**Kick-off: focusable 0.35x C-mount camera adapter**

Our microscope dealers need an adapter that joins the photo port of a trinocular microscope to a small C-mount camera. Without reduction, a 1/3 inch sensor (6 mm diagonal) sees too little of the field. The picture must also be made sharp together with the eyepieces, with the camera in place. We plan 2,000 a year.

**It must fit**
- The port: 30.00 to 30.02 mm bore, 10 mm deep, flat rim. One round-tipped clamp screw sits 4 mm below the rim and pushes with up to 250 N.
- The port's own image: 95 mm above the rim. Microscopes vary from 90 to 100 mm, and we must focus on all of them.
- The camera: C-mount, 25.4 mm x 32 threads per inch, adapter thread at most 4 mm long, sensor 17.526 mm beyond the mounting face. Cameras weigh up to 1 kg, with the centre of mass 50 mm beyond that face.

**Targets**
- 0.35x within 5% with the port image at 95 mm.
- Camera mounting face no more than 30 mm above the rim; no more than 55 mm across; no more than 150 g.
- Focus must not drift when the operator lets go. Once secured, it must stand a 50 N push along the light path.
- One common hand tool for everything the user does on the adapter.
- Sensor lit to its corners, with no haze from stray light.
- Indoors, 5 to 40 C, wiped with 70% ethanol.
- Parts and assembly for 40 dollars, glass included.

**Who makes it**
A small precision turning shop with light milling. It grinds no glass, there is no money for moulds or dies, and one person assembles at a bench.

## Design

**Where the lens has to stand**

The port sends up light converging on an image 95 mm above its rim. I could let that image form and photograph it with a second lens, but the camera would then stand more than 95 mm up, against a limit of 30 mm. So a positive lens goes into the converging light and brings the image down early.

I put the camera face 23.5 mm above the rim, which places the sensor at 23.5 + 17.5 = 41.0 mm. With the lens's principal planes at 7 and 9.8 mm, the distances are 88 mm to the port's image and 31.2 mm to the sensor. That gives 31.2 / 88 = 0.355x and a focal length of 31.2 / (1 - 0.355) = 48.4 mm. One bought cemented doublet, 20 mm across and of 48.5 mm focal length, does this; the focus takes up the difference. The shop grinds no glass, and a second lens group would add cost. The sensor sees 6 / 0.355 = 17 mm of field, so I keep 19 mm clear.

**What moves for focus**

Port images from 90 to 100 mm need the lens to move about 0.7 mm either way. A stroke of 2.5 mm leaves 0.5 mm at each end for the lens's own tolerance.

Moving the camera instead would take about 1.3 mm, but that slide would have to carry 1 kg with its mass 50 mm out and keep the sensor square. The lens in its cell weighs 28 g, so the lens moves and the camera stays on solid metal.

A focusing ring around the drum is the familiar drive. On a 48 mm drum, a ring with a 3 mm wall measures 54 mm, which only just fits. It also needs a second large turned part, a helical slot and a key. A radial shaft with an eccentric pin does the job with one small turned part. The pin stands 1.25 mm off centre in a cross slot of the cell, so half a turn gives 2 x 1.25 = 2.5 mm. Its dead centres end the stroke, so no stops are needed.

**Holding the setting, then locking it**

The cell's weight puts only 0.27 N x 1.25 mm = 0.34 N mm on the shaft. A 3.5 x 1.5 mm O-ring in a groove 1.2 mm deep is squeezed by a fifth. I estimate its drag at 30 N mm or more. At the pin's full lever that resists 30 / 1.25 = 24 N, which is short of the 50 N push, so a separate lock is needed.

The lock is an M3 cap screw a quarter turn round from the focus shaft. Turning directly on the cell it would score it, so a loose brass pad, 2.4 mm across and 2 mm long, goes between. At 0.3 N m the screw gives about 300 / 0.416 = 720 N, where 0.416 mm is the effective arm of thread pitch and friction. With friction of 0.1 at the pad and at the far side of the bore, the cell holds 2 x 0.1 x 720 = 144 N. The screw's head stays 1.4 mm off its counterbore floor, so all the force reaches the cell.

The screw and the focus shaft both take a 2.5 mm hex key.

**A cell that slides past two holes**

The brass cell is 25.45 mm across in a 25.5 mm bore. Brass runs well on anodised aluminium. Between 20 and 5 C the two differ by only 0.001 mm across this fit.

The 6 mm focus bore breaks into the cell's path. The middle 9 mm of the cell is therefore 0.1 mm smaller in diameter: 6 mm of hole, 2.5 mm of stroke and 0.25 mm at each end. The sliding lands never cross the hole's edge, and the pad's marks stay off them.

The doublet has 0.05 mm of play in its seat. Behind the pad the seat is relieved by a further 0.125 mm, so that the locked wall can give without gripping the glass. An M23 x 0.5 ring holds the lens against a lip.

**The body between port and camera**

Spigot, drum and nose are one piece, so no joint adds height or runout. In 6061-T6 aluminium the body weighs about 80 g. In stainless steel it would be near 240 g, over the limit for the whole adapter.

The drum's radius follows from the focus shaft: 12.75 mm of bore, 10.05 mm of wall for the shaft and 1.2 mm of head recess make 24 mm.

The 29.97 mm spigot has a groove 27.5 mm across with a sloping lower flank. The port's screw bears on that slope and draws the shoulder down. The spigot's root radius is sunk 0.1 mm into the shoulder, so a sharp-edged port still seats flat. The cell never comes lower than 0.25 mm above the shoulder, clear of the clamped wall.

The nose is 3.9 mm long with a thread relief behind the thread. Inside it, nine V-grooves break up grazing reflections.

**Made on the lathe**

At 2,000 a year with no money for dies, and with nearly every face needing a cut, turning suits all five made parts.

- Body: two chuckings, with bore, spigot and shoulder in one of them. The three holes are made on the mill, then it is anodised black. The bore is cut to allow for the coating.
- Cell: turned from brass tube, outside and lens seat in one chucking, then slotted and blackened.
- Retaining ring: turned and threaded from aluminium tube, notched, anodised black.
- Focus eccentric: turned from 303 stainless, which needs no plating to stand ethanol. The socket is broached and the pin milled.
- Pad: parted from brass rod.

The doublet, O-ring, lock screw and an M3 x 5 dog-point keeper screw are bought.

**Putting it together**

1. Stand the cell with its lip end down, lower in the doublet with its flatter face down, run the ring down lightly and lacquer it.
2. Grease the lands and slide the cell in through the spigot, with its slot under the focus bore.
3. Roll the O-ring into its groove and push the eccentric in until the pin drops into the slot. The ring passes the keeper's hole, so that edge must be deburred.
4. Run the keeper in with thread lock until it touches the neck, then back it off until the shaft turns freely.
5. Add the pad with a dab of grease, then the lock screw.

**Check against the brief**

- Magnification: met, 0.355x at 95 mm, which is 1.4% over 0.35x with 5% allowed. It changes with the microscope, from 0.371x at 90 mm to 0.341x at 100 mm, so each installation needs its own scale calibration.
- Focus range: met, about 87 to 104 mm against 90 to 100 mm. The spare stroke covers a focal length about 2% off, so the doublet must be ordered to that.
- Port and camera fits: met, with a spigot of at most 29.98 mm in a 30.00 mm bore, 8 mm long in 10 mm, and a 3.9 mm nose where 4 mm is allowed.
- Camera height: met, 23.5 mm of 30 mm.
- Width: met, 49 mm of 55 mm, over the focus head.
- Mass: met, about 110 g of 150 g.
- 1 kg camera: met. Even with the microscope on its side, 500 N mm on the thinnest part of the nose gives about 1 MPa, and 10 N x 77 mm on the spigot's groove about 1.5 MPa. 6061-T6 yields near 275 MPa, far above both even with their notches. The clamp's own load on the groove is judged below.
- No drift: to be tested, since the drag is an estimate.
- 50 N push: met by calculation, 144 N at 0.3 N m.
- One tool: met, a 2.5 mm hex key.
- Clamp screw at 250 N: to be tested. The wall under the groove is as thin as 1 mm, and the round tip will mark the slope at that load. The wall's bending has to be worked out first; if it would yield, the groove must be shallower.
- Even light and haze: to be tested.
- Temperature and ethanol: fits met by calculation; finishes and grease to be tested.
- Cost: not costed. The single doublet, the small eccentric and the bought screws serve it, but prices for parts and assembly must be added up against 40 dollars before release.

Some weak spots stay open. Nothing limits the lock's torque. The flat pad marks the round cell even at 0.3 N m, and a harder pull will dent both. The marks stay in the cell's narrower middle, but the pull must be kept down: the adapter needs its own 2.5 mm key with the arm cut to 20 mm, on which 15 N from the fingers gives 0.3 N m. Forcing the focus shaft while locked can burr the slot, so the drum needs a mark that says to unlock first. The pin's 0.05 mm of play is felt as backlash. Locking pushes the cell across its play, up to 0.08 mm, which can shift the picture by 0.08 x (1 - 0.355) = 0.05 mm on the sensor. The dealers have yet to be asked whether they can work with these last two.

design.py (build123d, millimetres) builds the pieces and their assembly, and ends with product, the parts list, where each made piece names the folder of its shop programs. Its other words: bodies: what moves as one, the first standing still; joins: how the copies of a body hold; joints: a tree, each at 0 in the pose drawn; after: joints that move first; holds_by: the pair that keeps a setting, or hand, or load; stops: copies that meet at the end of a range; loops: pins that close a linkage; order: each copy with the way it comes from, and how far; show: about six seconds of the product at work; stands: false if it is held, hung or bolted down; mounted: what a wall, door or bench holds; comes_out: pulls right out; along: threaded on before the wire is fixed; part_of: the larger machine; yearly: how many are made in a year; spec: the ratings, loads, sizes and flows of such a product; tolerances: datums, sizes and fits that matter, by piece.

FILE: design.py
"""Focusable 0.

An eccentric pin slides the lens cell in the body, and an O-ring's drag keeps the setting until a radial
screw locks the cell through a brass pad.
Each piece is drawn along its own z. The body's z runs toward the camera from the shoulder that sits
on the port; its +x points to the focus eccentric and its +y to the lock screw.
"""
from math import cos, radians, sin, sqrt, tan

from build123d import *


# Body
DRUM_D, DRUM_L = 48, 19
CONE_L, CONE_ANGLE = 4.5, 30  # toward the camera
SPIGOT_D, SPIGOT_L = 29.97, 8
TIP_LAND, ROOT_LAND = 2, 0.8
TIP_ANGLE = 20  # lead-in to the port
UNDERCUT, UNDERCUT_ANGLE = 0.1, 5  # sinks the root's radius into the shoulder, so that it seats on a sharp port
GROOVE_D, FLANK_ANGLE = 27.5, 30  # dovetail for the port's clamp screw
NOSE_D, NOSE_PITCH, NOSE_L = 25.4, 0.794, 3.9  # C-mount male, 1"-32 UN
NOSE_RELIEF_D, NOSE_RELIEF_W = 24.2, 1.3
NOSE_BORE = 21
BAFFLES, BAFFLE_PITCH, BAFFLE_DEPTH = 9, 0.5, 0.2  # V-grooves against glare
BORE_D = 25.5  # H7 once anodised
BORE_END = 21
ROOT_R, LEAD, CHAMFER, BREAK = 0.5, 0.5, 0.3, 0.15
CAMERA_Z = DRUM_L + CONE_L
NOSE_Z = CAMERA_Z + NOSE_L
FLAT_D = DRUM_D - 2 * CONE_L / tan(radians(CONE_ANGLE))
TIP_D = SPIGOT_D - 2 * LEAD * tan(radians(TIP_ANGLE))
UNDERCUT_D = SPIGOT_D + 2 * UNDERCUT / tan(radians(UNDERCUT_ANGLE))
FLANK_Z = TIP_LAND - SPIGOT_L
GROOVE_Z = FLANK_Z + (SPIGOT_D - GROOVE_D) / 2 / tan(radians(FLANK_ANGLE))
BAFFLE_Z = NOSE_Z - CHAMFER - 2 * BAFFLE_DEPTH

# Holes for the eccentric, its keeper and the lock screw
CONTROL_Z = 10.5
FOCUS_RECESS_D, LOCK_RECESS_D = 7.5, 7
FOCUS_SEAT, LOCK_FLOOR = 22.8, 18.3  # their floors, from the axis
JOURNAL_BORE = 6  # H7
JOURNAL_MOUTH, MOUTH_ANGLE = 6.6, 60  # leads the O-ring in
KEEPER_R = 20.5
SCREW_D, SCREW_PITCH, SCREW_MOUTH = 3, 0.5, 3.2  # M3

# Cemented achromat, f = 48.5, with its principal planes at z = 7 and 9.8 at mid-stroke. It brings the port's image from
# z = 95 onto the sensor, 17.526 beyond the camera shoulder, at 0.355x; the stroke takes images from z = 87 to 104
LENS_D, LENS_T = 20, 7.5
LENS_R1, LENS_R2 = 32, 290
APERTURE = 19

# Retaining ring
RING_D, RING_PITCH, RING_L = 23, 0.5, 3  # M23 x 0.5
RING_MOUTH = 20  # tapers to the aperture at the glass
RING_Z = 3.5  # below the cell's mouth
NOTCH_W, NOTCH_DEPTH = 1.5, 0.8


def sag(radius, d):
    """Height of a lens face over the circle of diameter d."""
    return radius - sqrt(radius**2 - d**2 / 4)


# Lens cell; z = 0 is its mouth
CELL_D, CELL_L = BORE_D - 0.05, 16  # 0.04 to 0.08 of play, in damping grease
CELL_Z = 1.5  # in the body, at mid-stroke
WAIST_D, WAIST_L, WAIST_RAMP = CELL_D - 0.1, 9, 0.3  # keeps the pad's marks and the cross holes' edges off the two sliding lands
SEAT_D, SEAT_Z = LENS_D + 0.05, 6.9
SCALLOP_D, SCALLOP_OFFSET = 19.7, 0.3  # in the seat behind the pad: the locked wall gives into it and leaves the glass free
RELIEF_D, RELIEF_W = 23.2, 1.2
BACK_D, BACK_L = 22, 2.5  # recess behind the lip
SLOT_W, SLOT_FLOOR = 2.55, 11.3
SLOT_Z = CONTROL_Z - CELL_Z
LENS_Z = RING_Z + RING_L - sag(LENS_R1, APERTURE)
LIP_Z = LENS_Z + LENS_T - sag(LENS_R2, APERTURE)
SCALLOP_Z = LIP_Z - 0.1  # ends beside the glass's bevel
WAIST_FROM, WAIST_TO = SLOT_Z - WAIST_L / 2, SLOT_Z + WAIST_L / 2

# Focus eccentric; z = 0 is the underside of its head
HEAD_D, HEAD_H = 7, 2.2
KEY_AF, SOCKET_DEPTH, SOCKET_MOUTH = 2.5, 2, 3  # one ISO 2936 hex key for focus and lock
SOCKET_AF = KEY_AF + 0.05  # 2.52 to 2.58, as in ISO 4762
PILOT_DEPTH, PILOT_POINT = 2.5, 140  # chip room under the hexagon
JOURNAL_D, JOURNAL_L = JOURNAL_BORE - 0.05, 9.8
NECK_D, NECK_L = 4.4, 3.55  # its flank is 0.25 clear of the keeper's dog
PIN_D, PIN_L, THROW = 2.5, 1.45, 1.25  # stroke 2.5; the tip is 0.25 off the slot's floor
ORING_D, ORING_CORD = 3.5, 1.5  # drags some 30 N mm, against 0.35 from the cell's weight
GLAND_D, GLAND_W, GLAND_Z = 3.6, 2, -6.3  # squeezes it by a fifth
PILOT_TIP = PILOT_DEPTH + SOCKET_AF / 2 / tan(radians(PILOT_POINT / 2))

# Keeper, lock screw and pad
KEEPER_L, DOG_D, DOG_L = 5, 2, 1  # ISO 4028 M3x5
KEEPER_AF, KEEPER_SOCKET = 1.5, 2
KEEPER_Z = CONTROL_Z - NECK_D / 2 - 0.1 - KEEPER_L  # backed off the neck, so that the eccentric turns
LOCK_L, LOCK_HEAD_D, LOCK_HEAD_H, LOCK_SOCKET = 5, 5.5, 3, 1.65  # ISO 4762 M3x5, length
PAD_D, PAD_L = 2.4, 2  # passes the M3 thread's crests, and is put in with grease
LOCK_R = WAIST_D / 2 + PAD_L + LOCK_L  # head and thread run-out stay clear of the body, so all force reaches the cell
LOCK_TURNS = (LOCK_FLOOR - LOCK_R + LOCK_L) / SCREW_PITCH

FOCUS_CLOCK, NOTCH_CLOCK, LOCK_TURN = 26, 100, 15

UP = (Align.CENTER, Align.CENTER, Align.MIN)
DOWN = (Align.CENTER, Align.CENTER, Align.MAX)


def rims(part, *places):
    """The circular edges at the given (diameter, z)."""
    return [e for e in part.edges().filter_by(GeomType.CIRCLE) for d, z in places
            if abs(2 * e.radius - d) < 1e-3 and abs(e.arc_center.Z - z) < 1e-3]


def section(*points):
    """Half section from (diameter, z) corners."""
    return Polygon(*[(d / 2, z) for d, z in points], align=None)


def hexagon(z, across_flats):
    """Outline of a hex key's socket at height z."""
    with BuildSketch(Plane.XY.offset(z), mode=Mode.PRIVATE) as outline:
        RegularPolygon(across_flats / 2, 6, major_radius=False)
    return outline.sketch


def make_body():
    with BuildPart() as body:
        with BuildSketch(Plane.XZ):
            section((BORE_D, -SPIGOT_L), (TIP_D, -SPIGOT_L), (SPIGOT_D, LEAD - SPIGOT_L), (SPIGOT_D, FLANK_Z),
                    (GROOVE_D, GROOVE_Z), (GROOVE_D, -ROOT_LAND), (SPIGOT_D, -ROOT_LAND), (SPIGOT_D, UNDERCUT),
                    (UNDERCUT_D, 0), (DRUM_D, 0), (DRUM_D, DRUM_L),
                    (FLAT_D, CAMERA_Z), (NOSE_RELIEF_D, CAMERA_Z), (NOSE_RELIEF_D, CAMERA_Z + NOSE_RELIEF_W),
                    (NOSE_D, CAMERA_Z + NOSE_RELIEF_W), (NOSE_D, NOSE_Z), (NOSE_BORE, NOSE_Z),
                    (NOSE_BORE, BORE_END), (BORE_D, BORE_END))
        revolve(axis=Axis.Z)
        fillet(rims(body, (GROOVE_D, -ROOT_LAND), (BORE_D, BORE_END)), ROOT_R)
        fillet(rims(body, (SPIGOT_D, UNDERCUT)), UNDERCUT)
        chamfer(rims(body, (NOSE_D, NOSE_Z)), LEAD)
        chamfer(rims(body, (DRUM_D, 0), (BORE_D, -SPIGOT_L), (NOSE_BORE, NOSE_Z), (NOSE_D, CAMERA_Z + NOSE_RELIEF_W)), CHAMFER)
        chamfer(rims(body, (SPIGOT_D, -ROOT_LAND)), BREAK)
        # Baffle grooves in the nose
        with BuildSketch(Plane.XZ):
            with Locations([(0, BAFFLE_Z - i * BAFFLE_PITCH) for i in range(BAFFLES)]):
                section((NOSE_BORE, -BAFFLE_DEPTH), (NOSE_BORE + 2 * BAFFLE_DEPTH, 0), (NOSE_BORE, BAFFLE_DEPTH))
        revolve(axis=Axis.Z, mode=Mode.SUBTRACT)
        # Bearing of the eccentric, and the lock screw's hole a quarter turn on
        with Locations(Plane((DRUM_D / 2, 0, CONTROL_Z), z_dir=(1, 0, 0))):
            CounterBoreHole(JOURNAL_BORE / 2, FOCUS_RECESS_D / 2, DRUM_D / 2 - FOCUS_SEAT, DRUM_D / 2)
        with Locations(Plane((FOCUS_SEAT, 0, CONTROL_Z), z_dir=(1, 0, 0))):
            CounterSinkHole(JOURNAL_BORE / 2, JOURNAL_MOUTH / 2, JOURNAL_L, MOUTH_ANGLE)
        with Locations(Plane((0, DRUM_D / 2, CONTROL_Z), z_dir=(0, 1, 0))):
            CounterBoreHole(SCREW_D / 2, LOCK_RECESS_D / 2, DRUM_D / 2 - LOCK_FLOOR, DRUM_D / 2)
        # Keeper's hole, from the shoulder into that bearing
        with Locations(Plane((KEEPER_R, 0, 0), z_dir=(0, 0, -1))):
            CounterSinkHole(SCREW_D / 2, SCREW_MOUTH / 2, CONTROL_Z, 90)
    return body.part


def make_lens_cell():
    with BuildPart() as cell:
        with BuildSketch(Plane.XZ):
            section((RING_D, 0), (CELL_D, 0), (CELL_D, WAIST_FROM), (WAIST_D, WAIST_FROM + WAIST_RAMP),
                    (WAIST_D, WAIST_TO - WAIST_RAMP), (CELL_D, WAIST_TO), (CELL_D, CELL_L), (BACK_D, CELL_L), (BACK_D, CELL_L - BACK_L),
                    (APERTURE, CELL_L - BACK_L), (APERTURE, LIP_Z), (SEAT_D, LIP_Z), (SEAT_D, SEAT_Z),
                    (RELIEF_D, SEAT_Z), (RELIEF_D, SEAT_Z - RELIEF_W), (RING_D, SEAT_Z - RELIEF_W))
        revolve(axis=Axis.Z)
        chamfer(rims(cell, (CELL_D, 0), (CELL_D, CELL_L), (SEAT_D, SEAT_Z)), CHAMFER)
        chamfer(rims(cell, (RING_D, 0), (BACK_D, CELL_L)), BREAK)
        # Scallop on the lock's side
        with Locations((0, SCALLOP_OFFSET, 0)):
            Cylinder(SCALLOP_D / 2, SCALLOP_Z, align=UP, mode=Mode.SUBTRACT)
        # Cross slot for the eccentric's pin
        with Locations(Plane((SLOT_FLOOR, 0, SLOT_Z), x_dir=(0, 1, 0), z_dir=(1, 0, 0))):
            Box(CELL_D, SLOT_W, CELL_D, align=UP, mode=Mode.SUBTRACT)
    return cell.part


def make_retaining_ring():
    with BuildPart() as ring:
        with BuildSketch(Plane.XZ):
            section((RING_MOUTH, 0), (RING_D, 0), (RING_D, RING_L), (APERTURE, RING_L))
        revolve(axis=Axis.Z)
        chamfer(rims(ring, (RING_D, 0), (RING_D, RING_L)), CHAMFER)
        Box(2 * RING_D, NOTCH_W, NOTCH_DEPTH, align=UP, mode=Mode.SUBTRACT)  # two notches for a lens spanner
    return ring.part


def make_focus_eccentric():
    with BuildPart() as eccentric:
        with BuildSketch(Plane.XZ):
            section((0, -JOURNAL_L), (JOURNAL_D, -JOURNAL_L), (JOURNAL_D, -NECK_L), (NECK_D, -NECK_L), (NECK_D, 0),
                    (HEAD_D, 0), (HEAD_D, HEAD_H), (SOCKET_AF, HEAD_H), (SOCKET_AF, HEAD_H - PILOT_DEPTH), (0, HEAD_H - PILOT_TIP))
            with Locations((GLAND_D / 2, GLAND_Z)):
                Rectangle(JOURNAL_D, GLAND_W, align=(Align.MIN, Align.CENTER), mode=Mode.SUBTRACT)
        revolve(axis=Axis.Z)
        chamfer(rims(eccentric, (HEAD_D, HEAD_H), (JOURNAL_D, -JOURNAL_L)), CHAMFER)
        chamfer(rims(eccentric, (SOCKET_AF, HEAD_H)), (SOCKET_MOUTH - SOCKET_AF) / 2)
        extrude(hexagon(HEAD_H, SOCKET_AF), amount=-SOCKET_DEPTH, mode=Mode.SUBTRACT)
        with Locations((THROW, 0, -JOURNAL_L)):
            Cylinder(PIN_D / 2, PIN_L, align=DOWN)
        chamfer(rims(eccentric, (PIN_D, -JOURNAL_L - PIN_L)), BREAK)
    return eccentric.part


def make_friction_ring():
    with BuildPart() as ring:
        Torus((ORING_D + ORING_CORD) / 2, ORING_CORD / 2)
    return ring.part


def make_lock_pad():
    with BuildPart() as pad:
        Cylinder(PAD_D / 2, PAD_L, align=UP)
        chamfer(pad.edges().filter_by(GeomType.CIRCLE), BREAK)
    return pad.part


def make_doublet():
    # Crown and flint as one solid
    r, front, back = LENS_D / 2, sag(LENS_R1, LENS_D), LENS_T - sag(LENS_R2, LENS_D)
    with BuildPart() as lens:
        with BuildSketch(Plane.XZ):
            with BuildLine():
                RadiusArc((0, 0), (r, front), -LENS_R1)
                Line((r, front), (r, back))
                RadiusArc((r, back), (0, LENS_T), -LENS_R2)
                Line((0, LENS_T), (0, 0))
            make_face()
        revolve(axis=Axis.Z)
        chamfer(rims(lens, (LENS_D, front), (LENS_D, back)), CHAMFER)
    return lens.part


def make_keeper():
    with BuildPart() as screw:
        Cylinder(SCREW_D / 2, KEEPER_L - DOG_L, align=DOWN)
        chamfer(screw.edges().filter_by(GeomType.CIRCLE), CHAMFER)
        Cylinder(DOG_D / 2, KEEPER_L, align=DOWN)
        extrude(hexagon(0, KEEPER_AF), amount=-KEEPER_SOCKET, mode=Mode.SUBTRACT)
    return screw.part


def make_lock_screw():
    with BuildPart() as screw:
        Cylinder(LOCK_HEAD_D / 2, LOCK_HEAD_H, align=UP)
        Cylinder(SCREW_D / 2, LOCK_L, align=DOWN)
        chamfer(rims(screw, (LOCK_HEAD_D, LOCK_HEAD_H), (SCREW_D, -LOCK_L)), CHAMFER)
        extrude(hexagon(LOCK_HEAD_H, KEY_AF), amount=-LOCK_SOCKET, mode=Mode.SUBTRACT)
    return screw.part


FOCUS_WAY = Vector(sin(radians(FOCUS_CLOCK)), 0, cos(radians(FOCUS_CLOCK)))
AXIS = Vector(0, 1, 0)
LOCK_WAY = AXIS.cross(FOCUS_WAY)
CENTRE = Vector(0, 0, DRUM_D / 2)
HUB = CENTRE + AXIS * CONTROL_Z
GRIP = HUB - LOCK_WAY * DRUM_D / 2
FOCUS_TOP = HUB + FOCUS_WAY * (FOCUS_SEAT + HEAD_H)
LOCK_TOP = HUB + LOCK_WAY * (LOCK_R + LOCK_HEAD_H)
POSE = Plane(CENTRE, FOCUS_WAY, AXIS).location

if __name__ == "__main__":
    assembly = Compound(children=[
        POSE * make_body(),  # Body-1
        POSE * Pos(0, 0, CELL_Z) * make_lens_cell(),  # Lens cell-1
        POSE * Pos(0, 0, CELL_Z + LENS_Z) * make_doublet(),  # Doublet-1
        POSE * Pos(0, 0, CELL_Z + RING_Z) * Rot(0, 0, NOTCH_CLOCK) * make_retaining_ring(),  # Retaining ring-1
        POSE * Pos(FOCUS_SEAT, 0, CONTROL_Z) * Rot(0, 90, 90) * make_focus_eccentric(),  # Focus eccentric-1
        POSE * Pos(FOCUS_SEAT + GLAND_Z, 0, CONTROL_Z) * Rot(0, 90, 0) * make_friction_ring(),  # Friction ring-1
        POSE * Pos(KEEPER_R, 0, KEEPER_Z) * Rot(180, 0, 0) * make_keeper(),  # Keeper screw, thread lock-1
        POSE * Pos(0, WAIST_D / 2, CONTROL_Z) * Rot(-90, 0, 0) * make_lock_pad(),  # Lock pad-1
        POSE * Pos(0, LOCK_R, CONTROL_Z) * Rot(-90, 0, LOCK_TURN) * make_lock_screw(),  # Lock screw-1
    ])


def thread(male, d, pitch, start, end):
    return {"male": male, "d": d, "pitch": pitch, "from": start, "to": end}


product = {
    "name": "Focusable 0.35x C-mount microscope camera adapter",
    "yearly": 2000,
    "pieces": {
        "Body": {"folder": "body", "material": "aluminium 6061-T6", "finish": "black anodised", "threads": [
            thread(True, NOSE_D, NOSE_PITCH, [0, 0, NOSE_Z], [0, 0, CAMERA_Z + NOSE_RELIEF_W]),
            thread(False, SCREW_D, SCREW_PITCH, [KEEPER_R, 0, 0], [KEEPER_R, 0, CONTROL_Z - JOURNAL_BORE / 2]),
            thread(False, SCREW_D, SCREW_PITCH, [0, LOCK_FLOOR, CONTROL_Z], [0, BORE_D / 2, CONTROL_Z])]},
        "Lens cell": {"folder": "lens_cell", "material": "brass C360", "finish": "blackened brass",
                      "threads": [thread(False, RING_D, RING_PITCH, [0, 0, 0], [0, 0, SEAT_Z - RELIEF_W])]},
        "Retaining ring": {"folder": "retaining_ring", "material": "aluminium 6061-T6", "finish": "black anodised",
                           "threads": [thread(True, RING_D, RING_PITCH, [0, 0, 0], [0, 0, RING_L])]},
        "Focus eccentric": {"folder": "focus_eccentric", "material": "stainless steel 303", "finish": "stainless steel"},
        "Lock pad": {"folder": "lock_pad", "material": "brass C360", "finish": "brass"},
        "Doublet": {"bought": "achromatic doublet lens 20 mm, f 48.5, coated", "material": "glass", "finish": "clear", "grams": 8},
        "Friction ring": {"bought": "ORING 3.5x1.5", "material": "rubber NBR", "finish": "black rubber"},  # 70 Shore A
        "Keeper screw, thread lock": {"bought": "ISO4028 M3x5 dog-point set screw", "material": "steel", "finish": "blackened steel", "grams": 0.2,
                                      "threads": [thread(True, SCREW_D, SCREW_PITCH, [0, 0, 0], [0, 0, DOG_L - KEEPER_L])]},
        "Lock screw": {"bought": "ISO4762 M3x5", "finish": "stainless steel"},
    },
    "bodies": {
        "body": ["Body-1", "Keeper screw, thread lock-1", "Lock pad-1"],  # the pad floats in its hole once unlocked
        "cell": ["Lens cell-1", "Doublet-1", "Retaining ring-1"],
        "eccentric": ["Focus eccentric-1", "Friction ring-1"],
        "lock screw": ["Lock screw-1"],
    },
    "joins": [
        ["Keeper screw, thread lock-1", "Body-1", "glue"],  # removable thread lock
        ["Retaining ring-1", "Lens cell-1", "glue"],  # screwed down lightly, then a dab of lacquer
    ],
    "joints": [
        {"name": "lock", "type": "screw", "on": "body", "moves": "lock screw", "at": HUB + LOCK_WAY * LOCK_R, "axis": LOCK_WAY,
         "pitch": SCREW_PITCH, "range": [0, round(360 * LOCK_TURNS)], "comes_out": True},
        # Turns all round, and stays where it is left
        {"name": "focus", "type": "hinge", "on": "body", "moves": "eccentric", "at": HUB + FOCUS_WAY * FOCUS_SEAT, "axis": FOCUS_WAY,
         "after": {"lock": 180}, "holds_by": ["Friction ring-1", "Body-1"]},
        # The eccentric's dead centres end the stroke. The cell can also turn up to 17 degrees, until the slot's floor meets the pin
        {"name": "cell", "type": "slide", "on": "body", "moves": "cell", "at": HUB, "axis": AXIS, "range": [-THROW, THROW],
         "after": {"lock": 180}, "holds_by": ["Lock pad-1", "Lens cell-1"]},
    ],
    "stops": [{"joint": "lock", "at": 0, "between": ["Lock screw-1", "Lock pad-1"]}],
    "loops": [{"type": "slot", "between": ["cell", "eccentric"], "at": HUB + FOCUS_WAY * (SLOT_FLOOR + PIN_L / 2) + LOCK_WAY * THROW,
               "axis": FOCUS_WAY, "along": LOCK_WAY}],
    "order": [
        {"group": "optics", "steps": [
            {"put": ["Lens cell-1"]},
            {"put": ["Doublet-1"], "from": -AXIS, "travel": 20},
            {"put": ["Retaining ring-1"], "from": -AXIS, "travel": 12}]},
        {"group": "drive", "steps": [
            {"put": ["Focus eccentric-1"]},
            {"put": ["Friction ring-1"], "from": -FOCUS_WAY, "travel": 8}]},
        {"put": ["Body-1"]},
        {"put": ["@optics"], "from": -AXIS, "travel": 32},
        {"put": ["@drive"], "from": FOCUS_WAY, "travel": 18},
        {"put": ["Keeper screw, thread lock-1"], "from": -AXIS, "travel": 20},
        {"put": ["Lock pad-1"], "from": LOCK_WAY, "travel": 15},
        {"put": ["Lock screw-1"], "from": LOCK_WAY, "travel": 15},
    ],
    "show": [
        {"move": {"lock": 360}, "seconds": 1},
        {"move": {"focus": 90}, "seconds": 1},
        {"move": {"focus": -90}, "seconds": 2},
        {"move": {"focus": 0}, "seconds": 1},
        {"move": {"lock": 0}, "seconds": 1},
    ],
    "stands": False, "mounted": ["Body-1"], "part_of": "trinocular microscope",
    "tolerances": {
        "Body": {"general": "ISO 2768-fH", "datums": [[0, -KEEPER_R, 0], [0, -BORE_D / 2, CONTROL_Z]], "features": [
            {"at": [0, -BORE_D / 2, CONTROL_Z], "size": "H7", "ra": 0.8},
            {"at": [0, -SPIGOT_D / 2, FLANK_Z - TIP_LAND / 2], "size": "js7", "position": 0.03},
            {"at": [FOCUS_SEAT - JOURNAL_L / 2, -JOURNAL_BORE / 2, CONTROL_Z], "size": "H7", "position": 0.05},
            {"at": [FOCUS_SEAT, (FOCUS_RECESS_D + JOURNAL_MOUTH) / 4, CONTROL_Z], "place": 0.05},
            {"at": [KEEPER_R, 0, KEEPER_Z], "position": 0.1},
            {"at": [0, -(FLAT_D + NOSE_D) / 4, CAMERA_Z], "place": 0.03}]},
        "Lens cell": {"general": "ISO 2768-fH", "datums": [[0, -CELL_D / 2, WAIST_FROM / 2]], "features": [
            *[{"at": [0, -CELL_D / 2, z], "size": "js7", "ra": 0.8} for z in (WAIST_FROM / 2, (WAIST_TO + CELL_L) / 2)],
            {"at": [0, -SEAT_D / 2, SLOT_Z], "size": "H7", "position": 0.03},
            *[{"at": [(SLOT_FLOOR + CELL_D / 2) / 2, 0, SLOT_Z + side * SLOT_W / 2], "place": 0.02} for side in (-1, 1)]]},
        "Focus eccentric": {"general": "ISO 2768-fH", "features": [
            *[{"at": [0, JOURNAL_D / 2, (GLAND_Z - end) / 2], "size": "js7", "ra": 0.8} for end in (NECK_L, JOURNAL_L)],
            {"at": [0, GLAND_D / 2, GLAND_Z], "size": "h10"},
            *[{"at": [SOCKET_AF / 5, side * SOCKET_AF / 2, HEAD_H - SOCKET_DEPTH / 2], "place": 0.015} for side in (-1, 1)],
            {"at": [THROW, PIN_D / 2, -JOURNAL_L - PIN_L / 2], "size": "h10"}]},
    },
    "spec": {
        "size": [DRUM_D, SPIGOT_L + NOSE_Z, DRUM_D], "grams": 110,
        "mates": [["Body-1", "C-mount male"]],  # the 30 mm spigot is the microscope maker's own size
        "wetted": [], "meets": ["ethanol"], "range_c": [5, 40],
        "work": [{"drive": "focus", "by": "finger", "out": "cell", "travel": 2 * THROW, "newtons": 10}],  # through a hex key
        "loads": [{"joint": "lock", "newton_metres": 0.3}, {"joint": "focus", "newton_metres": 0.1},
                  {"on": "Body-1", "newtons": 250, "way": [0, 0, -1], "at": CENTRE + (0, GROOVE_Z, GROOVE_D / 2)},  # the port's clamp screw
                  {"on": "Body-1", "newtons": 10, "way": [0, 0, -1], "at": CENTRE + AXIS * NOSE_Z}],  # a 1 kg camera, taken at the nose
        "acts": [
            {"act": "screw camera on", "mate": "C-mount female", "from": 0, "to": 1440, "grip": "Body-1", "at": GRIP,
             "by": ["thread friction", "camera seating on its shoulder"], "curve": [[0, 10], [1425, 20], [1440, 600]], "source": "usual torque, not measured"},
            {"act": "lower into photo port", "mate": "30 mm photo port", "from": 0, "to": SPIGOT_L, "grip": "Body-1", "at": GRIP,
             "by": ["weight", "a 1 kg camera"], "curve": [[0, -10.9], [SPIGOT_L - 0.1, -10.9], [SPIGOT_L, 0]], "source": "worked"},
            {"act": "turn in photo port to align", "mate": "30 mm photo port", "from": 0, "to": 30, "grip": "Body-1", "at": GRIP,
             "by": ["friction on the shoulder"], "curve": [[0, 50], [2, 42], [30, 42]], "source": "worked"},
            {"act": "tighten the port's clamp screw", "mate": "photo port clamp screw", "from": 0, "to": 1080, "hold": "Body-1",
             "by": ["thread friction", "its tip in the dovetail groove"], "curve": [[0, 5], [1050, 5], [1080, 200]], "source": "usual torque, not measured"},
            {"act": "loosen lock with hex key", "joint": "lock", "from": 0, "to": 180, "grip": "Lock screw-1", "at": LOCK_TOP, "hold": "Body-1",
             "by": [["Lock screw-1", "Lock pad-1"], "thread friction"], "curve": [[0, 240], [40, 5], [180, 3]], "source": "usual torque, angle worked"},
            {"act": "focus with hex key", "joint": "focus", "from": -90, "to": 90, "grip": "Focus eccentric-1", "at": FOCUS_TOP,
             "hold": "Body-1", "by": [["Friction ring-1", "Body-1"]], "curve": [[-90, 45], [-85, 30], [90, 30]], "source": "worked"},
            {"act": "tighten lock with hex key", "joint": "lock", "from": 180, "to": 0, "grip": "Lock screw-1", "at": LOCK_TOP, "hold": "Body-1",
             "by": [["Lock screw-1", "Lock pad-1"], "thread friction"], "curve": [[180, 3], [40, 5], [0, 300]], "source": "usual torque, angle worked"},
            {"act": "back the port's clamp screw off", "mate": "photo port clamp screw", "from": 1080, "to": 0, "hold": "Body-1",
             "by": ["thread friction", "its tip in the dovetail groove"], "curve": [[1080, 160], [1050, 5], [0, 5]], "source": "usual torque, not measured"},
            {"act": "lift", "mate": "30 mm photo port", "from": 0, "to": SPIGOT_L, "grip": "Body-1", "at": GRIP,
             "by": ["weight", "a 1 kg camera"], "curve": [[0, 11.5], [SPIGOT_L, 10.9]], "source": "worked"},
        ],
    },
}
